Electricians who add energy metering to existing switchboards can't unbolt a busbar to thread a sensor over it. They need a rectangular split-core current transformer that opens by hand, goes round one isolated phase, closes again and feeds a meter's 333 mV input. It works indoors in a cabinet at up to 50 °C, with other phases alongside and little free room above. Nothing loose may fall among the bars, and no tool may be needed.

The maker winds instrument transformers and moulds its own plastics. Tools for case-sized parts must open in one straight pull, and final assembly is bench work by hand. We expect to sell 20,000 a year.

| Need | Target or limit |
|---|---|
| Rating | 1000 A at 50 Hz gives 0.333 V within 1% |
| Opening | Trade size 3 x 5 in (76.2 x 127 mm); passes a 120 x 10 mm bar |
| Outside, closed, without leads | At most 165 wide, 225 high, 35 mm thick |
| Free room above it for opening | 50 mm |
| Mass | At most 1.6 kg |
| Insulation, conductor to output circuit | 600 V CAT IV, reinforced: 14.3 mm |
| Fault current through the opening | 20 kA for 1 s |
| Force to open or close | At most 80 N |
| Hand pressing it shut | Withstands 200 N |
| Pull on one lead | 89 N, with no load on soldered joints |
| Leads | At least 2 m, for screw terminals taking 0.34 mm² |
| Moulded plastics | Flammability V-0 |
| Factory cost | At most 30 USD |

---

**What the brief asks of the circuit and the case**

The conductor is a one-turn primary, so 1000 A gives 1000 ampere-turns. The output must be a safe low voltage, so the burden stays inside. The mechanical cases are a 200 N push on the closing part, an 89 N pull on a lead, and repeated opening by hand.

**1. A U-shaped body with a pull-off bar**

A hinged top would carry about 130 mm of steel. Swung upright, it rises over 100 mm above the frame, and only 50 mm is free. A straight bar needs 36 mm of lift to clear the body in every direction. It has no screws, and its springs and steel stay captive, but the bar itself comes off and must be held.

The frame is 146 x 200 x 30 mm round a 76.2 x 127 mm window.

**2. Steel must touch steel**

- Closed plastic walls over the joints would be simplest to insulate. Two 2.4 mm walls at each of two joints make a 9.6 mm gap. At the working flux that takes about 450 of the 1000 ampere-turns, so the core's ground tips pass out of the body and into the bar.
- The core is grain-oriented steel, 16 x 12 mm in section. Nickel alloys magnetise more easily but cost far more, and each unit is trimmed anyway. The cost aim decides for steel.
- The U is wound from strip and the bar's core is straight strip, so flux follows the grain nearly all round. A stamped U would cross the grain in its legs or its yoke.
- The bar core is 130 x 12 x 16 mm. It overhangs the tips by 1.5 mm at each end and 2 mm front and back, so small misalignment costs no pole area.

**3. Two coils, one on each leg**

- 5,000 turns give 1000/5000 = 0.2 A, and 0.2 A x 1.665 ohm = 0.333 V.
- All the turns on one leg would need a 6 mm build. With tape, foam and walls the case becomes 16 + 12.6 + 2.6 + 4.8 = 36 mm thick, over the limit. Two coils of 2,500 turns need 3 mm each, and they help to cancel fields from neighbouring phases.
- Wire of 0.315 mm carries 0.2/0.078 = 2.6 A/mm². Cold, both coils come to about 87 ohm, so they lose 0.2² x 87 = 3.5 W; at 70 °C that grows to about 4.2 W.
- Driving 0.2 A takes about 17.7 V cold. Flux density is 17.7/(4.44 x 50 x 5000 x 0.000192) = 0.083 T.

**4. Keeping the joints closed**

- Two stainless springs, 8 mm across with 0.6 mm wire, push the floating bar core onto the tips. Shortened from 10 to 5.5 mm, each gives about 0.93 N/mm x 4.5 mm = 4.2 N.
- The tips lift the bar core 2 mm off its ledges. Plastic stays 2.5 mm apart between bar and legs, so the steel always meets first.
- Pressed further, the bar moves 1 mm before its ribs land on the core. The push then runs through the steel to sixteen ribs under the yoke. They bear on about 96 mm², so 200 N makes about 2 MPa.

**5. Ears as the catch**

- The case faces run up past the legs as four ears, 2.4 mm thick and 28.5 mm long. Ribs on the bar spread each ear by 0.9 mm and drop into grooves. Root strain is 3 x 2.4 x 0.9/(2 x 27.5²) = 0.43%, before the notch of a root drawn sharp.
- The lead-in is 25 degrees and the holding flank 45 degrees. Each ear presses with about 13 N. At a friction of 0.35, and with the springs' 7 N, closing should take about 4 x 13 x 0.97 + 7 = 57 N and a straight pull 4 x 13 x 2.08 - 7 = 101 N; both are estimates.
- The shoulders have 0.8 mm of play a side, which lets the bar tilt so that its ends release in turn at lower force.

**6. Insulation at the seams and openings**

- The body's glued seam is lapped by a 5.5 mm lip, which gives 7 mm of surface path even where glue is missing. Tape runs 8 mm past the wire at each coil end. Together they make 15 mm from window to wire.
- The bobbins continue as collars round the core's tips and end 1 mm below the pole faces.
- A polyester sheet covers the yoke under the window's seam. A second film separates the yoke from the burden board.

**7. Leads that can't pull on the board**

Each lead enters through its own rounded hole, turns round a 9.4 mm post and is tied there. Three quarters of a turn on the post and a quarter at the hole's rim, at a friction of 0.35, cut 89 N to about 89/9 = 10 N at the tie. The board sits on top of the posts, 6 mm off the seam's plane.

**How each piece is made at 20,000 a year**

- **Case and bar shells:** injection moulded in PC-ABS V0. Walls are 2.1 to 2.4 mm, with draft. Openings lie at the seam or along the pull, so two-plate tools suffice. The two bar shells are identical, which saves a tool.
- **Bobbins:** moulded in PBT-GF30 V0, with two slides for the winding room. The bore is drafted from both ends.
- **U core:** wound as a double-height ring, annealed, bonded and cut into two. Both tips are ground in one pass.
- **Bar core:** stamped along the grain and interlocked, then ground underneath.
- **Coils:** layer wound, varnished and taped.
- **Board:** FR4 with three 5.1 ohm resistors, a trim resistor and a suppressor that limits the voltage if the burden fails.
- **Films, label and foam pads:** die cut from self-adhesive sheet.
- **Springs:** coiled from wire.
- **Bought:** AWG22 600 V leads and the ties that hold them, PTFE sleeves, electronic components and the packing tie.

**Order of assembly**

1. Wind and tape the bobbins, then stick on the pads.
2. Stick both films to the yoke. Glue the coils to the legs in a jig, with epoxy filling the drafted bore ends.
3. Lay the bar core and springs in one bar shell and glue on its twin.
4. Push the leads into the empty rear shell, wind them round the posts and tie them.
5. Lay in the core and coils, glue the board to the posts, and solder leads and tails from the front.
6. Select the trim resistor at a known current with the unit's own bar, then glue on the front shell.
7. Press the bar home, test, label and tie up the leads.

**Check against the brief**

| Target | Verdict |
|---|---|
| 0.333 V within 1% | Nominal 0.333 V, trimmed per unit; to be tested |
| Opening | Met: 76.2 x 127 mm |
| Outside | Met: 146 x 200 x 30.1 mm with label |
| Room above | Met: 36 mm of lift |
| Nothing loose, no tool | Partly missed: it opens without a tool and its inner parts stay captive, but the bar comes off whole and can be dropped. Before release a non-conducting tether must join it to the body and be tested with a dropped bar; it adds a part to the cost. Still to be worked out are its anchors, which must keep the insulation's distances, and its length: the bar must swing clear of the conductor, yet a dropped one mustn't reach a neighbouring phase, for its steel is bare at the two openings |
| Mass | Met: 1.4 kg calculated |
| Insulation | 15 mm to wire by the seams; by way of the steel, an estimated 8 + 8 mm; whether both keep 14.3 mm at worst tolerances is to be worked out, then tested |
| 20 kA for 1 s | Windings warm by about 13 K (20,000/5000 = 4 A; 4² x 43.5 ohm x 1 s = 696 J into 137 g of copper each). The burden takes 4² x 1.665 = 27 W meanwhile, so its resistors must be chosen for that pulse; to be tested |
| Closing and opening force | Closing estimated at 57 N; a straight pull, at 101 N, misses the 80 N limit. The holding flanks must be eased to about 35 degrees, for about 65 N, then tested |
| 200 N push | About 2 MPa on the yoke's ribs; whole path to be tested |
| 89 N lead pull | 10 N left at the tie; to be tested |
| Leads | Met: about 2.4 m, AWG22 |
| 50 °C cabinet | Coil rise estimated at 21 K, without the conductor's heat. The buyer must give its highest temperature; if PC-ABS can't bear that, the case needs another grade; to be tested |
| V-0 | Both moulded grades are V-0, but not yet shown to be so at the 0.9 mm of the seam lips; grades listed at that thickness must be chosen |
| Cost | Not costed: parts and labour must be added up against 30 USD before release; steel core, shared bar shell and two-plate case tools serve it |

**Weak spots I accept, but for the first, second and fourth**

- The detents are no lock. A drop can open the bar, so the installer must tie the unit to its conductor, with a tie that isn't supplied, and never hang it by its bar. Before release a plastic tie that closes and opens by hand and stands the conductor's heat must be fixed to each unit, at a small extra cost; until then a safe hold on the conductor is a need missed. Still to be worked out are the tie's anchor on the case, its length, of which a 120 x 10 mm bar alone takes 260 mm, and the conductor's highest temperature, which the buyer must give. The model doesn't yet have this tie or the bar's tether.
- Warm creep may lower the detents' hold, which must stay well above the springs' 8.4 N; to be tested.
- Joint force is light. Upside down, the bar core's weight cuts it to about 3.3 N a joint, so the pole faces must be clean and oiled.
- With the bar off, 40 N on an ear's tip makes 40 x 28.5/33.5 = 34 MPa at its root. Ears can be broken by rough handling, and a piece could fall among the bars. Their sharp roots need a radius, for which the 2.5 mm gap has room, and then a bending test.
- The bar is calibrated with its body. A faulty unit is replaced as a pair.

design.py (build123d, millimetres) builds the pieces and their assembly, and ends with product, the parts list, where each made piece names the folder of its shop programs. Its other words: bodies: what moves as one, the first standing still; joins: how the copies of a body hold; joints: a tree, each at 0 in the pose drawn; after: joints that move first; holds_by: the pair that keeps a setting, or hand, or load; stops: copies that meet at the end of a range; followers: pushed along until they touch; springs: their two ends; order: each copy with the way it comes from, and how far; show: about six seconds of the product at work; comes_out: pulls right out; along: threaded on before the wire is fixed; in_place: wound, tied or threaded where it sits; limbs: a latch, tab or flap that bends as part of its piece; yearly: how many are made in a year; spec: the ratings, loads, sizes and flows of such a product; tools: tool points with their payload; harnesses: wires and cables with their ends, holds and runs, cut to length.

FILE: design.py
"""Rectangular split-core current transformer, 1000 A to 0.333 V, for circuits up to 600 V."""
from math import cos, radians, sin, tan

from build123d import *


# Housing. Shells are drawn lying down: y is the height, the seam is z = 0 and the face looks to -z.
WIDTH, HEIGHT, THICK, CORNER_R = 146, 200, 30, 10
WINDOW_W, WINDOW_H, WINDOW_R, SILL = 76.2, 127, 5, 37
WALL, INSET, WALL_R, EAR_R, EDGE_R = 2.4, 0.3, 17, 1.5, 0.4
LEG_TOP, BAR_FOOT, SHOULDER_GAP = 171.5, 174, 0.8  # the gap lets the bar tilt, so that its ends can click in and out in turn
VEE_Z, VEE_W, VEE_DEEP = 152, 4.5, 0.3
LABEL_W, LABEL_H, LABEL_R, LABEL_T, LABEL_Z = 46, 23, 1.5, 0.1, 16.5
DRAFT, FINE_DRAFT, RIB, ROOT_R = 1, 0.5, 1.4, 0.6
PLAY, FIT, BORE_FIT, HEADROOM = 0.2, 0.3, 0.25, 1  # bar in the forks, parts in the shells, leg in the bobbin, bobbin under the leg's top
STEP, LIP_H, LIP_BEVEL, BOND = 1.15, 5.5, 0.4, 0.1
DOWEL_D, DOWEL_IN, BOSS_D = 2.4, 3, 5
BODY_DOWEL, BAR_DOWEL = (55, 8), (25, 171.5)
DETENT_X, DETENT_Z, DETENT_L, CREST, CATCH = 50, 199, 14, 0.2, 0.9
LEAD_IN, ENTRY = 25, 2  # slope and length of lead-ins
FLOOR = WALL - THICK / 2
BAR_END = FLOOR + PLAY
BAR_FLOOR = BAR_END + WALL
LINTEL = SILL + WINDOW_H
MIDDLE_W, MIDDLE_H, MIDDLE = WINDOW_W - 2 * SHOULDER_GAP, HEIGHT - LINTEL, (0, (HEIGHT + LINTEL) / 2)
RIB_TOP, SLOPE = -PLAY, tan(radians(LEAD_IN))

LEG_X, CORE_W, CORE_T, CORE_R, YOKE_Z, TIP_Z = 55.5, 16, 12, 2, 17.5, 178.4
BAR_CORE_L, BAR_CORE_H, BAR_CORE_T, LIFT, OVERPUSH = 130, 12, 16, 2, 1
SPRING_X, SPRING_D, SPRING_WIRE, SPRING_L, SPRING_FREE, ROOF_RIB_X = 51, 8, 0.6, 5.5, 10, 14
SPRING_SEAT_W = 2.6
SEAT_X, BUFFER_Z, CRADLE_PITCH, CRADLE_LAP = 30.5, 23.5, 4.5, 4
PAD_L, PAD_W, PAD_T, PAD_Z = 80, 12, 2, 110
YOKE_TOP, SPRING_Z = YOKE_Z + CORE_W, TIP_Z + BAR_CORE_H

# Coils, drawn standing on the yoke: 2 x 2500 turns give 0.2 A, and so 0.333 V across the 1.665 ohm burden
TUBE_W, TUBE_T, TUBE_R, TIP_PROUD, MOUTH = 20, 16, 1.5, 1, 1.6
FLANGE_W, FLANGE_T, FLANGE_R, FLANGE = 28, 24, 2, 1.8
BUILD, WRAP, TURNS, WIRE_D = 3, 0.3, 2500, 0.315
CHEEK, COIL_MARGIN = 1.4, 8  # the tape runs on past the wire; with the seam, over the 14.3 mm of 600 V CAT IV reinforced
TAIL_Y, TAIL_SLOT, TAIL_TAPE = 9.5, 3, (32, 28)
PRIMARY_A = 1000
SECONDARY_A = PRIMARY_A / (2 * TURNS)
WRAP_L = LEG_TOP - WALL - HEADROOM - YOKE_TOP - 2 * FLANGE
COIL_Z, COIL_L = FLANGE + COIL_MARGIN, WRAP_L - 2 * COIL_MARGIN
SPLAY = FLANGE_T / 2 * tan(radians(DRAFT))
BOBBIN_L = TIP_Z - TIP_PROUD - YOKE_TOP

# Burden board, off the seam's plane, and leads (AWG22, 2.35 over the insulation)
BOARD_L, BOARD_W, BOARD_T, BOARD_Y, BOARD_Z = 54, 12, 1.2, 6, 10
POST_X, POST_D, POST_WALL, PEG_X, PEG_HOLE = 20, 9.4, 1.3, 23.4, 2.2
LEAD_PAD_X, LEAD_PAD_HOLE, TAIL_PAD_X, TAIL_PAD_HOLE, TAIL_PITCH = 5.5, 1.25, 19, 0.6, 3.6
SHEET_L, BARRIER_L, SHEET_W, SHEET_T, CUT_R = 82, 58, 21, 0.25, 1
LEAD_D, LEAD_Z, LEAD_HOLE_X, LEAD_HOLE_D, LEAD_HOLE_R = 2.35, 15.8, 6, 2.7, 1
LEAD_TIE_Y, TURN_YS = 2.5, (7, 9.5, 10.5, 11, 11, 10.5, 10, 9, 8.5)  # depth of the tie, and of each 30 degrees of the turn
TURN_R = (POST_D + LEAD_D) / 2

# The hank: each strand's place in the tie (across and up, in pair diameters), and each bight's reach, fan and rise
HANK = Location((-9, 174, 12), (0, 0, 6))
PAIR_D, WAIST, BIGHT_R = 2 * LEAD_D, 11, 8
STRANDS = [(-0.5, -1.5), (0.5, -1.5), (1.5, -0.5), (0.5, -0.5), (-0.5, -0.5), (-1.5, -0.5), (-1.5, 0.5),
           (-0.5, 0.5), (0.5, 0.5), (1.5, 0.5), (-1, 1.4), (0, 1.4), (1, 1.4)]
BIGHTS = [(64, -19, -1), (90, 42, 2), (58, 12, -4), (94, 27, 0), (58, -23, -1), (82, 12, 2),
          (62, -3, -1), (92, 23, 4), (60, 24, -3), (94, 32, 6), (58, 8, -1), (92, 38, 8)]
TIE_R, TIE_D, KNOT_L, KNOT_D, KNOT_ANGLE = 10.6, 1.4, 6, 3.6, 25
CASE = "#2e2e31 plastic"
SIDES, LEADS = (1, -1), (("white", 1), ("black", -1))


def pair(x, y):
    return [(side * x, y) for side in SIDES]


def tray(outline, base, floor, lip=True, twin=False):
    """The walls of a half shell. The lip is glued into the other half's rebate; twins have the lip on the right only."""
    with BuildPart() as walls:
        with BuildSketch(Plane.XY.offset(base)):
            add(outline)
        extrude(amount=-base, taper=DRAFT)
        if lip:
            with BuildSketch():
                offset(outline, -STEP - BOND)
                if twin:
                    split(bisect_by=Plane.YZ.offset(PLAY))
            extrude(amount=LIP_H, taper=DRAFT)
            chamfer(walls.edges().group_by(Axis.Z)[-1], LIP_BEVEL)
        with BuildSketch(Plane.XY.offset(floor)):
            offset(outline, -WALL)
        room = extrude(amount=THICK, taper=-FINE_DRAFT, mode=Mode.PRIVATE).solid()
        add(room.fillet(ROOT_R, room.edges().group_by(Axis.Z)[0]), mode=Mode.SUBTRACT)
    return walls.part


def rebate(outline, twin=False):
    """Room for the other half's lip, in the wall and in the ribs that meet it; twins have it on the left only."""
    depth = LIP_H + BOND
    with BuildPart() as groove:
        with BuildSketch():
            offset(outline, -STEP)
            if twin:
                split(bisect_by=Plane.YZ, keep=Keep.BOTTOM)
        extrude(amount=-depth, taper=DRAFT)
        with BuildSketch(Plane.XY.offset(-depth)):
            offset(outline, -WALL - FIT)
        extrude(amount=depth, taper=DRAFT, mode=Mode.SUBTRACT)
    return groove.part


def dowel_and_boss(x, y):
    """A taper pin, and the socket in which the other half's pin seats without play."""
    pin, boss = pair(x, y)
    with BuildPart() as part:
        with BuildSketch(Plane.XY.offset(FLOOR)), Locations(pin):
            Circle(DOWEL_D / 2)
        extrude(amount=DOWEL_IN - FLOOR, taper=FINE_DRAFT)
        extrude(part.faces().sort_by(Axis.Z)[-1], amount=LIP_BEVEL, taper=45)
        with BuildSketch(Plane.XY.offset(FLOOR)), Locations(boss):
            Circle(BOSS_D / 2)
        extrude(amount=-FLOOR, taper=FINE_DRAFT)
        with BuildSketch(), Locations(boss):
            Circle(DOWEL_D / 2 + FLOOR * tan(radians(FINE_DRAFT)))
        extrude(amount=FLOOR, taper=FINE_DRAFT, mode=Mode.SUBTRACT)
    return part.part


def ribs(xs, width, y0, y1, top, floor=FLOOR):
    """Drafted ribs that run from y0 to y1 and rise from the floor to top."""
    with BuildPart() as part:
        with BuildSketch(Plane.XY.offset(floor)), Locations([(x, (y0 + y1) / 2) for x in xs]):
            Rectangle(width, y1 - y0)
        extrude(amount=top - floor, taper=FINE_DRAFT)
    return part.part


def side_ribs(x, y, floor=FLOOR):
    """A rib from each side wall inward to x."""
    side_wall = WIDTH / 2 - WALL
    return ribs([side * (x + side_wall) / 2 for side in SIDES], side_wall - x, y - RIB, y, RIB_TOP, floor)


def collar_notches(y, side_play):
    """Half of the two openings through which the bobbins' collars pass a wall."""
    with BuildPart() as part:
        with BuildSketch(Plane.XY.offset(-TUBE_T / 2 - FIT)), Locations(pair(LEG_X, y)):
            Rectangle(TUBE_W + 2 * side_play, WALL + 1)
        extrude(amount=TUBE_T, taper=-DRAFT)
    return part.part


def detents(length, crest, catch):
    """Ribs or grooves: a long lead-in below, and above it the 45 degree flank that holds the bar down."""
    rise, top = catch + PLAY, DETENT_Z - catch
    with BuildPart() as part:
        with BuildSketch(*[Plane.YZ.offset(side * DETENT_X) for side in SIDES]):
            Polygon((top - crest - rise / SLOPE, BAR_END), (top - crest, FLOOR - catch),
                    (top, FLOOR - catch), (top + rise, BAR_END), align=None)
        extrude(amount=length / 2, both=True)
    return part.part


def fork_bevels(y, z, run):
    """Lead-ins across both forks: wedges that start at y on the face z and deepen over the run."""
    with BuildPart() as part:
        with BuildSketch(Plane.YZ.offset(MIDDLE_W / 2)):
            Polygon((y, z), (y + run, z - run * SLOPE), (y + run, z), align=None)
        extrude(amount=(WIDTH - MIDDLE_W) / 2)
        mirror(about=Plane.YZ)
    return part.part


def ear_grooves():
    """The tip's bevel runs right down to the groove, which leaves no flat for a rib to park on."""
    return detents(DETENT_L + 2 * (SHOULDER_GAP + PLAY), CREST + OVERPUSH, CATCH + 0.1) + fork_bevels(DETENT_Z, FLOOR, HEIGHT - DETENT_Z)


def foot_bevels():
    return fork_bevels(BAR_FOOT + ENTRY, BAR_END, -ENTRY - 2 * EDGE_R)


def bar_recess():
    """Hollows the bar's raised middle to an even wall."""
    with BuildPart() as part:
        with BuildSketch(Plane.XY.offset(BAR_FLOOR)), Locations(MIDDLE):
            Rectangle(MIDDLE_W - 2 * (WALL + 2 * ROOT_R), MIDDLE_H - 2 * (WALL + 2 * ROOT_R))
        extrude(amount=FLOOR - BAR_FLOOR, taper=DRAFT)
    return part.part


def spring_seats():
    """Two steps in each pocket keep the spring out of the way of the other half's lip; bevels lead it under them"""
    steps = [side * SPRING_X + way * SPRING_D / 2 for side in SIDES for way in SIDES]
    with BuildPart() as part:
        add(ribs(steps, SPRING_SEAT_W, SPRING_Z + SPRING_L, HEIGHT - WALL, RIB_TOP, BAR_FLOOR))
        chamfer(part.edges().group_by(Axis.Z)[-1].group_by(Axis.Y)[0], LIP_BEVEL)
    return part.part


def u_outline(inset, top, corner_r):
    with BuildSketch() as u:
        with Locations((0, inset)):
            Rectangle(WIDTH - 2 * inset, top - inset, align=(Align.CENTER, Align.MIN))
        with Locations((0, SILL - inset)):
            RectangleRounded(WINDOW_W + 2 * inset, HEIGHT, WINDOW_R + inset, align=(Align.CENTER, Align.MIN), mode=Mode.SUBTRACT)
        fillet(u.vertices().group_by(Axis.Y)[0], corner_r)
    return u.sketch


def cradle():
    """Ribs from the walls carry the U core, take a push or a fall, and lap over its faces"""
    with BuildPart() as part:
        add(ribs([side * (SEAT_X + k * CRADLE_PITCH) for side in SIDES for k in range(4)], RIB, WALL, YOKE_Z + CRADLE_LAP, RIB_TOP))
        for k in range(3):
            add(side_ribs(LEG_X, BUFFER_Z + k * CRADLE_PITCH))
        for z, flare in ((-CORE_T / 2 - FIT, FINE_DRAFT), (RIB_TOP - ENTRY / 2, 45)):
            with BuildSketch(Plane.XY.offset(z)), Locations((0, YOKE_Z)):
                add(core_outline(FIT))
            extrude(amount=-z, taper=-flare, mode=Mode.SUBTRACT)
    return part.part


def body_shell(lip):
    outline = u_outline(INSET, LEG_TOP, WALL_R)
    with BuildPart() as shell:
        with BuildSketch(Plane.XY.offset(FLOOR)) as face:
            add(u_outline(0, HEIGHT, CORNER_R))
            tips = face.vertices().group_by(Axis.Y)[-1].sort_by(lambda v: abs(v.X))
            fillet(tips[:2], EAR_R)
            fillet(face.vertices().group_by(Axis.Y)[-1].sort_by(lambda v: abs(v.X))[2:], CORNER_R)
        extrude(amount=-WALL)
        fillet(shell.edges().group_by(Axis.Z)[0], EDGE_R)
        add(tray(outline, FLOOR, FLOOR, lip))
        add(dowel_and_boss(*BODY_DOWEL))
        add(cradle())
        if not lip:
            add(rebate(outline), mode=Mode.SUBTRACT)
        add(collar_notches(LEG_TOP - WALL / 2, FIT), mode=Mode.SUBTRACT)
        add(ear_grooves(), mode=Mode.SUBTRACT)
        with BuildSketch(Plane.YZ):  # the window's seams open into a shallow vee under the bar
            Polygon((VEE_Z, 0), (LINTEL, -VEE_W / 2), (LINTEL + EDGE_R, 0), align=None)
        extrude(amount=WINDOW_W / 2 + INSET + VEE_DEEP, both=True, mode=Mode.SUBTRACT)
    return shell.part


def make_front_shell():
    return body_shell(lip=True)


def make_rear_shell():
    with BuildPart() as shell:
        add(body_shell(lip=False))
        # Each lead is wound round a post and tied to it, so that a pull never reaches the board
        with BuildSketch(Plane.XY.offset(FLOOR)), Locations(pair(POST_X, BOARD_Z)):
            Circle(POST_D / 2)
        extrude(amount=BOARD_Y - FLOOR, taper=FINE_DRAFT)
        with BuildSketch(Plane.XY.offset(FLOOR)), Locations(pair(POST_X, BOARD_Z)):
            Circle(POST_D / 2 - POST_WALL)
        extrude(amount=BOARD_Y - FLOOR, taper=-FINE_DRAFT, mode=Mode.SUBTRACT)
        # The board sits on the posts, on pegs that end just short of the front shell
        with BuildSketch(Plane.XY.offset(FLOOR)), Locations(pair(PEG_X, BOARD_Z)):
            Circle(DOWEL_D / 2)
        extrude(amount=-2 * FLOOR - 2 * FIT, taper=FINE_DRAFT)
        with BuildSketch(Plane.XY.offset(FLOOR)), Locations(pair(LEAD_HOLE_X, LEAD_Z)):  # lead holes, rounded at both mouths
            Circle(LEAD_HOLE_D / 2)
        extrude(amount=-WALL, mode=Mode.SUBTRACT)
        fillet(shell.edges(Select.LAST).filter_by(GeomType.CIRCLE), LEAD_HOLE_R)
    return shell.part


def make_bar_shell():
    roof, stop = HEIGHT - WALL, SPRING_Z + OVERPUSH
    with BuildSketch() as outline:
        with Locations((0, BAR_FOOT)):
            Rectangle(WIDTH - 2 * INSET, HEIGHT - INSET - BAR_FOOT, align=(Align.CENTER, Align.MIN))
        fillet(outline.vertices().group_by(Axis.Y)[-1], WALL_R)
        with Locations((0, LINTEL + INSET)):
            Rectangle(MIDDLE_W - 2 * INSET, MIDDLE_H / 2, align=(Align.CENTER, Align.MIN))
        fillet(outline.vertices().filter_by_position(Axis.Y, LINTEL, BAR_FOOT + 1), 2 * EDGE_R)
    with BuildPart() as shell:
        with BuildSketch(Plane.XY.offset(-THICK / 2)), Locations(MIDDLE):
            RectangleRounded(MIDDLE_W, MIDDLE_H, EAR_R)
        extrude(amount=WALL + PLAY)
        fillet(shell.edges().group_by(Axis.Z)[0], EDGE_R)
        add(tray(outline.sketch, BAR_END, BAR_FLOOR, twin=True))
        add(bar_recess(), mode=Mode.SUBTRACT)
        add(dowel_and_boss(*BAR_DOWEL))
        add(collar_notches(BAR_FOOT + WALL / 2, SHOULDER_GAP), mode=Mode.SUBTRACT)
        add(detents(DETENT_L, CREST, CATCH))
        add(foot_bevels(), mode=Mode.SUBTRACT)
        # Ribs guide the floating core; those that pocket the springs also end its lift
        cheeks = [side * SPRING_X + way * (SPRING_D + RIB + 1) / 2 for side in SIDES for way in SIDES]
        add(ribs([min(cheeks), max(cheeks)], RIB, TIP_Z, stop - 1, -BAR_CORE_T / 2 - FIT, BAR_FLOOR))
        add(ribs(cheeks, RIB, stop, roof, RIB_TOP, BAR_FLOOR))
        add(ribs([side * SPRING_X for side in SIDES], RIB, stop, roof, -(SPRING_D + 1) / 2, BAR_FLOOR))
        add(spring_seats())
        add(ribs([side * ROOF_RIB_X for side in SIDES], RIB, stop, roof, RIB_TOP))  # under the hand that presses the roof
        add(side_ribs(BAR_CORE_L / 2 + FIT, TIP_Z + BAR_CORE_H / 3, BAR_FLOOR))
        add(rebate(outline.sketch, twin=True), mode=Mode.SUBTRACT)
    return shell.part


def core_outline(grow=0):
    """The outside of the U core, from the yoke's underside up, wider by grow at each side."""
    with BuildSketch() as outline:
        Rectangle(2 * (LEG_X + grow) + CORE_W, TIP_Z - YOKE_Z, align=(Align.CENTER, Align.MIN))
        fillet(outline.vertices().group_by(Axis.Y)[0], CORE_R + CORE_W + grow)
    return outline.sketch


def make_u_core():
    with BuildPart() as core:
        with BuildSketch(Plane.XZ):
            add(core_outline())
            with Locations((0, CORE_W)):
                RectangleRounded(2 * LEG_X - CORE_W, HEIGHT, CORE_R, align=(Align.CENTER, Align.MIN), mode=Mode.SUBTRACT)
        extrude(amount=CORE_T / 2, both=True)
    return core.part


def make_bar_core():
    with BuildPart() as core:
        with BuildSketch(Plane.XZ):
            Rectangle(BAR_CORE_L, BAR_CORE_H, align=(Align.CENTER, Align.MIN))
        extrude(amount=BAR_CORE_T / 2, both=True)
    return core.part


def make_bar_spring():
    with BuildPart() as spring:
        with BuildSketch():
            Circle(SPRING_D / 2)
            Circle(SPRING_D / 2 - SPRING_WIRE, mode=Mode.SUBTRACT)
        extrude(amount=SPRING_L)
    return spring.part


def make_bobbin():
    """Centred on its leg in a jig, while epoxy fills both ends of the drafted bore."""
    lean, collar = TUBE_T / 2 * tan(radians(DRAFT)), WRAP_L + 2 * FLANGE
    bore = (CORE_W + 2 * BORE_FIT, CORE_T + 2 * BORE_FIT)
    with BuildPart() as bobbin:
        # Two flanges, and two cheeks that end the winding and carry the tape
        with Locations((0, 0, 0), (0, 0, FLANGE + WRAP_L)):
            add(flat(FLANGE_W, FLANGE_T, FLANGE_R, FLANGE))
        add(flat(TUBE_W + 2 * BUILD, TUBE_T + 2 * BUILD, TUBE_R + BUILD, FLANGE + WRAP_L))
        with BuildSketch(Plane.YZ):
            for z, length in ((FLANGE, COIL_MARGIN - CHEEK), (COIL_Z, COIL_L), (COIL_Z + COIL_L + CHEEK, COIL_MARGIN - CHEEK)):
                Polygon((0, z), (FLANGE_T / 2, z - SPLAY), (FLANGE_T / 2, z + length + SPLAY), (0, z + length), align=None)
            mirror(about=Plane.YZ)
        extrude(amount=FLANGE_W, both=True, mode=Mode.SUBTRACT)
        with BuildSketch() as tube:
            Polygon((TUBE_W / 2, 0), *pair(TUBE_W / 2 - lean, TUBE_T / 2), (-TUBE_W / 2, 0), align=None)
            fillet(tube.vertices().group_by(Axis.Y)[-1], TUBE_R)
            mirror(about=Plane.XZ)
        extrude(amount=collar)
        with BuildSketch(Plane.XY.offset(collar)):  # the collar enters the bar, and ends just below the pole face
            RectangleRounded(TUBE_W, TUBE_T, TUBE_R)
        extrude(amount=BOBBIN_L - collar, taper=FINE_DRAFT)
        chamfer(bobbin.edges().group_by(Axis.Z)[-1], EDGE_R)
        with BuildSketch(Plane.XY.offset(BOBBIN_L / 2)):
            Rectangle(*bore)
        extrude(amount=BOBBIN_L / 2, both=True, taper=-FINE_DRAFT, mode=Mode.SUBTRACT)
        with BuildSketch():  # the mouth clears the core's inside radius
            Rectangle(*[size + 2 * MOUTH for size in bore])
        extrude(amount=MOUTH, taper=45, mode=Mode.SUBTRACT)
        with BuildSketch(Plane.XZ.offset(TUBE_T / 2 + FIT)):  # both tails leave by this slot
            Rectangle(TAIL_SLOT, 2 * COIL_Z)
        extrude(amount=FLANGE_T, taper=-DRAFT, mode=Mode.SUBTRACT)
    return bobbin.part


def sleeve(inner, outer, length):
    """A layer round the bobbin's tube, between two distances from it."""
    with BuildPart() as layer:
        with BuildSketch():
            for build, mode in ((outer, Mode.ADD), (inner, Mode.SUBTRACT)):
                RectangleRounded(TUBE_W + 2 * build, TUBE_T + 2 * build, TUBE_R + build, mode=mode)
        extrude(amount=length)
    return layer.part


def make_winding():
    return sleeve(0, BUILD, COIL_L)


def make_coil_wrap():
    return sleeve(BUILD, BUILD + WRAP, WRAP_L)


def flat(length, width, radius, thickness):
    with BuildPart() as part:
        with BuildSketch():
            RectangleRounded(length, width, radius)
        extrude(amount=thickness)
    return part.part


def make_burden_board():
    with BuildPart() as board:
        add(flat(BOARD_L, BOARD_W, CUT_R, BOARD_T))
        for x, y, hole in ((PEG_X, 0, PEG_HOLE), (LEAD_PAD_X, 0, LEAD_PAD_HOLE),
                           *[(TAIL_PAD_X, side * TAIL_PITCH / 2, TAIL_PAD_HOLE) for side in SIDES]):
            with Locations(pair(x, y)):
                Hole(hole / 2)
    return board.part


def make_insulating_sheet():
    """Lies between the yoke and the window's seam."""
    return flat(SHEET_L, SHEET_W, CUT_R, SHEET_T)


def make_board_barrier():
    """Lies between the yoke and the board, clear of the ribs that carry the yoke."""
    return flat(BARRIER_L, SHEET_W, CUT_R, SHEET_T)


def make_pad():
    """Stuck on a coil and drawn at its free thickness; closing the shells squeezes it by a third."""
    return flat(PAD_W, PAD_L, CUT_R, PAD_T)


def make_label():
    return flat(LABEL_W, LABEL_H, LABEL_R, LABEL_T)


def make_packing_tie():
    with BuildPart() as tie:
        Torus(TIE_R, TIE_D / 2)
        with BuildSketch(Plane.XZ.offset(-TIE_R)):  # the twisted ends and their knot
            Circle(TIE_D * 0.6)
        extrude(amount=-KNOT_L - TIE_D / 2)
        for k, across in enumerate((2 * TIE_D, 2 * TIE_D, KNOT_D, KNOT_D), 1):
            with Locations((0, TIE_R + k * KNOT_L / 4, 0)):
                Torus(across / 2 - TIE_D / 3, TIE_D / 2, rotation=(80, 0, 0))
    return tie.part


def hank():
    """The pair's way through the hank: to and fro through the tie, with a bight at each end."""
    points = []
    for k, (y, z) in enumerate(STRANDS):
        way = 1 if k % 2 else -1
        points += [(x * way * WAIST, y * PAIR_D, z * PAIR_D) for x in (-1, 0, 1)]
        if k < len(BIGHTS):
            reach, fan, rise = BIGHTS[k]
            out = Vector(way * cos(radians(fan)), sin(radians(fan)), tan(radians(rise)))
            here, following = Vector(0, y, z), Vector(0, *STRANDS[k + 1])
            across = out.cross(following - here).cross(out).normalized()
            centre = (here + following) * PAIR_D / 2 + out * reach
            points += [centre + (out * sin(radians(a)) - across * cos(radians(a))) * BIGHT_R for a in range(0, 181, 30)]
    return [list((HANK * Pos(p)).position) for p in points]


if __name__ == "__main__":
    rear, front = Rot(90, 0, 0), Rot(90, 180, 0)
    legs = [Location((side * LEG_X, 0, YOKE_TOP)) for side in SIDES]
    bar_shell, spring, pad = make_bar_shell(), make_bar_spring(), make_pad()
    bobbin, winding, wrap = make_bobbin(), make_winding(), make_coil_wrap()
    assembly = Compound(children=[
        rear * make_rear_shell(),  # Rear shell-1
        front * make_front_shell(),  # Front shell-1
        Location((0, 0, YOKE_Z)) * make_u_core(),  # U core-1
        Location((0, 0, YOKE_TOP)) * make_insulating_sheet(),  # Insulating sheet-1
        Location((0, 0, YOKE_Z - SHEET_T)) * make_board_barrier(),  # Board barrier-1
        *[leg * bobbin for leg in legs],  # Bobbin
        *[leg * Pos(0, 0, COIL_Z) * winding for leg in legs],  # Winding
        *[leg * Pos(0, 0, FLANGE) * wrap for leg in legs],  # Coil wrap
        *[Pos(side * LEG_X, 0, PAD_Z) * face * Pos(0, 0, TUBE_T / 2 + BUILD + WRAP) * pad for side in SIDES for face in (rear, front)],  # Pad
        rear * Pos(0, BOARD_Z, BOARD_Y) * make_burden_board(),  # Burden board-1
        *[face * bar_shell for face in (rear, front)],  # Bar shell
        Location((0, 0, TIP_Z)) * make_bar_core(),  # Bar core-1
        *[Location((side * SPRING_X, 0, SPRING_Z)) * spring for side in SIDES],  # Bar spring
        Location((0, -THICK / 2, LABEL_Z), (90, 0, 0)) * make_label(),  # Label-1
        HANK * Rot(0, 90, 0) * Rot(0, 0, KNOT_ANGLE) * make_packing_tie(),  # Packing tie-1
    ])


def coil_steps(n):
    return {"group": f"coil {n}", "steps": [
        {"put": [f"Bobbin-{n}"]},
        {"put": [f"Winding-{n}"], "in_place": "wound"},
        {"put": [f"Coil wrap-{n}"], "in_place": "wound"},
        {"put": [f"Pad-{2 * n - 1}"], "from": [0, -1, 0], "travel": 10},
        {"put": [f"Pad-{2 * n}"], "from": [0, 1, 0], "travel": 10}]}


def tails(n, side):
    """Start and finish of a winding, taped to the yoke and soldered to the board with slack."""
    return {"name": f"Coil tails {n}", "after": "Burden board-1",
            "ends": {"coil": {"on": f"Winding-{n}", "by": "lead", "at": [side * LEG_X, -TAIL_Y, YOKE_TOP + COIL_Z], "out": [0, 0, -1],
                              "row": [1, 0, 0], "pitch": 1},
                     "board": {"board": "Burden board-1", "ref": f"J{n}", "out": [0, -1, 1]}},
            "holds": {"tape": {"by": "tape", "on": "U core-1", "at": [side * TAIL_TAPE[0], -CORE_T / 2 - 1, TAIL_TAPE[1]], "along": [-side, 0, 0]}},
            "runs": [["coil", 36, [side * LEG_X, -TAIL_Y, YOKE_TOP], "tape", 28, [side * TAIL_PAD_X, FLOOR + 1, YOKE_Z], "board"]],
            "wires": [[net, f"coil.{k}", f"board.{k}", f"AWG28 PTFE {colour}", SECONDARY_A]
                      for k, net, colour in ((1, f"S{n}", "red"), (2, "LINK", "yellow"))]}


def post_turn(side):
    """A lead's way from its tie round the post and out through its hole."""
    turn = [(POST_X - TURN_R * cos(radians(a)), y, BOARD_Z - TURN_R * sin(radians(a)))
            for a, y in zip(range(15, 271, 30), TURN_YS)]
    out = [(LEAD_HOLE_X + TURN_R * (1 - sin(radians(a))), (THICK - WALL) / 2 - TURN_R * cos(radians(a)), LEAD_Z) for a in range(0, 91, 30)]
    return [[side * x, y, z] for x, y, z in turn + out]


product = {
    "name": "Split-core current transformer, 1000 A to 0.333 V",
    "yearly": 20000,
    "pieces": {
        "Rear shell": {"folder": "rear_shell", "material": "PC-ABS V0", "finish": CASE},
        "Front shell": {"folder": "front_shell", "material": "PC-ABS V0", "finish": CASE},
        "Bar shell": {"folder": "bar_shell", "material": "PC-ABS V0", "finish": CASE},
        "U core": {"folder": "u_core", "material": "grain-oriented electrical steel", "finish": "steel"},
        "Bar core": {"folder": "bar_core", "material": "grain-oriented electrical steel", "finish": "steel"},
        "Bar spring": {"folder": "bar_spring", "material": "stainless steel 304", "finish": "stainless steel"},
        "Bobbin": {"folder": "bobbin", "material": "PBT-GF30 V0", "finish": "black plastic"},
        "Winding": {"folder": "winding", "material": "copper winding", "finish": "copper"},
        "Coil wrap": {"folder": "coil_wrap", "material": "insulation winding", "finish": "yellow plastic"},
        "Burden board": {"folder": "burden_board", "material": "FR4", "finish": "green plastic"},
        "Insulating sheet": {"folder": "insulating_sheet", "material": "polyester film", "finish": "white plastic"},
        "Board barrier": {"folder": "board_barrier", "material": "polyester film", "finish": "white plastic"},
        "Pad": {"folder": "pad", "material": "foam", "finish": "dark grey foam"},  # soft silicone foam
        "Label": {"folder": "label", "material": "polyester film", "finish": "white plastic"},
        "Packing tie": {"bought": "plastic-coated wire twist tie 1.4 x 120", "material": "PVC", "finish": "black plastic", "grams": 0.4},  # soft steel wire in PVC
    },
    "bodies": {"body": ["Rear shell-1"],
               "bar": ["Bar shell-1", "Bar shell-2", "Bar spring-1", "Bar spring-2"],
               "bar core": ["Bar core-1"]},
    "joins": [["Front shell-1", "Rear shell-1", "glue"], ["Bar shell-2", "Bar shell-1", "glue"],
              ["Label-1", "Front shell-1", "glue"], ["Burden board-1", "Rear shell-1", "glue"],
              *[[copy, "U core-1", "glue"] for copy in ("Bobbin-1", "Bobbin-2", "Insulating sheet-1", "Board barrier-1")],
              *[[f"Winding-{n}", f"Bobbin-{n}", "glue"] for n in (1, 2)],  # wound on and varnished
              *[[f"Coil wrap-{n}", f"Winding-{n}", "glue"] for n in (1, 2)],
              *[[f"Pad-{n}", f"Coil wrap-{(n + 1) // 2}", "glue"] for n in (1, 2, 3, 4)]],
    "joints": [
        {"name": "pull", "type": "slide", "on": "body", "moves": "bar", "at": [0, 0, BAR_FOOT], "axis": [0, 0, 1],
         "range": [-OVERPUSH, 60], "comes_out": True, "holds_by": ["Bar shell-2", "Front shell-1"]},  # the rear ears catch alike
        {"name": "float", "type": "slide", "on": "bar", "moves": "bar core", "at": [0, 0, TIP_Z], "axis": [0, 0, 1],
         "range": [-LIFT, OVERPUSH]}],
    "limbs": [{"name": f"{face.lower()} ears", "of": f"{face} shell-1", "at": [0, side * (THICK - WALL) / 2, LEG_TOP], "axis": [-side, 0, 0],
               "box": [[-WIDTH, LEG_TOP + 0.1, -THICK], [WIDTH, HEIGHT + 1, 0]], "range": [0, 3]} for face, side in (("Rear", 1), ("Front", -1))],
    "followers": [{"joint": "float", "between": ["Bar core-1", "U core-1"], "toward": -1},
                  {"joint": "rear ears", "between": ["rear ears", "Bar shell-1"], "toward": -1},
                  {"joint": "front ears", "between": ["front ears", "Bar shell-2"], "toward": -1}],
    "stops": [{"joint": "pull", "at": -OVERPUSH, "between": ["Bar core-1", "U core-1"]},  # once the bar's ribs bear on its core
              {"joint": "float", "at": -LIFT, "between": ["Bar core-1", "Bar shell-1"]},
              {"joint": "float", "at": OVERPUSH, "between": ["Bar core-1", "Bar shell-1"]}],
    "springs": [{"copy": f"Bar spring-{n}", "from": ["bar core", [side * SPRING_X, 0, SPRING_Z]],
                 "to": ["bar", [side * SPRING_X, 0, SPRING_Z + SPRING_L]]} for n, side in enumerate(SIDES, 1)],
    "order": [
        coil_steps(1), coil_steps(2),
        {"group": "transformer", "steps": [
            {"put": ["U core-1"]},
            {"put": ["Board barrier-1"], "from": [0, 0, -1], "travel": 10},
            {"put": ["Insulating sheet-1"], "from": [0, 0, 1], "travel": 155},
            {"put": ["@coil 1"], "from": [0, 0, 1], "travel": 155},
            {"put": ["@coil 2"], "from": [0, 0, 1], "travel": 155}]},
        {"group": "bar", "steps": [
            {"put": ["Bar shell-1"]},
            {"put": ["Bar core-1"], "from": [0, -1, 0], "travel": 25},
            {"put": ["Bar spring-1", "Bar spring-2"], "from": [0, -1, 0], "travel": 25},
            {"put": ["Bar shell-2"], "from": [0, -1, 0], "travel": 25}]},
        {"put": ["Rear shell-1"]},
        {"put": ["@transformer"], "from": [0, -1, 0], "travel": 30},
        {"put": ["Burden board-1"], "from": [0, -1, 0], "travel": 15},  # then soldered, and trimmed at a known current with its own bar
        {"put": ["Front shell-1"], "from": [0, -1, 0], "travel": 30},
        {"put": ["@bar"], "from": [0, 0, 1], "travel": 45},
        {"put": ["Label-1"], "from": [0, -1, 0], "travel": 10},
        {"put": ["Packing tie-1"], "in_place": "tied"}],
    "harnesses": [
        tails(1, 1), tails(2, -1),
        # The pair comes twisted: only its two short ends are pushed in, from outside, while the rear shell is empty
        {"name": "Leads", "after": "Rear shell-1",
         "ends": {**{colour: {"board": "Burden board-1", "ref": ref, "out": [side, 0.6, 0], "after": "Burden board-1"}
                     for (colour, side), ref in zip(LEADS, ("J3", "J4"))},
                  "meter": {"by": "open", "at": [-90, 236, 10], "out": [1, -0.3, 0.2], "row": [0, 0, 1], "pitch": 5}},
         "holds": {**{f"{colour} tie": {"tie": "Rear shell-1", "at": [side * (POST_X - TURN_R), LEAD_TIE_Y, BOARD_Z], "along": [0, 1, 0]}
                      for colour, side in LEADS},
                   "twist": {"at": [0, 40, 10], "along": [0, 1, 0]},
                   "tie": {"by": "Packing tie-1", "at": hank()[-2], "along": list(-HANK.x_axis.direction), "after": "Packing tie-1"}},
         "runs": [*[[colour, 13, f"{colour} tie"] for colour, side in LEADS],
                  *[{"via": [f"{colour} tie", 0, *post_turn(side), "twist"], "dressed": True} for colour, side in LEADS],
                  {"via": ["twist", 0, [8, 75, 3], [34, 125, 3], [32, 163, 3], *hank()[:-2], "tie", 0, hank()[-1], [-45, 203, 15], [-60, 228, 14], "meter"], "cover": "twisted", "dressed": True}],
         "wires": [["S1", "white.1", "meter.1", "AWG22 600 V white", 0.001], ["S2", "black.1", "meter.2", "AWG22 600 V black", 0.001]]}],
    "show": [{"move": {"pull": 8}, "seconds": 1}, {"move": {"pull": 60}, "seconds": 2},
             {"move": {"pull": 8}, "seconds": 2}, {"move": {"pull": 0}, "seconds": 1}],
    "spec": {"size": [WIDTH, None, HEIGHT], "volts": 600, "amps": PRIMARY_A, "hz": 50, "ka": 20, "watts_lost": 3.5, "cooling": "AN", "grams": 1400,
             "mates": [["Front shell-1", "CT window"]],  # trade size 3 x 5 in: passes bars to 120 x 10, and fits none closely
             "loads": [{"on": "Bar shell-1", "newtons": 200, "way": [0, 0, -1]},  # a hand presses the bar home
                       {"on": "Rear shell-1", "newtons": 89, "way": [0, 1, 0], "at": [LEAD_HOLE_X, THICK / 2, LEAD_Z]},  # a pulled lead bears on its hole's rim
                       {"on": "Rear shell-1", "newtons": 89, "way": [-1, 0, 0], "at": [POST_X + POST_D / 2, -FLOOR - 2 * LEAD_D, BOARD_Z]}],  # and on its post
             "swap": {"pull": [0, 0, 1], "grip": "Bar shell-2", "release": "pull", "live": False, "tools": False}},  # no latch: a firm pull cams the ears open
}
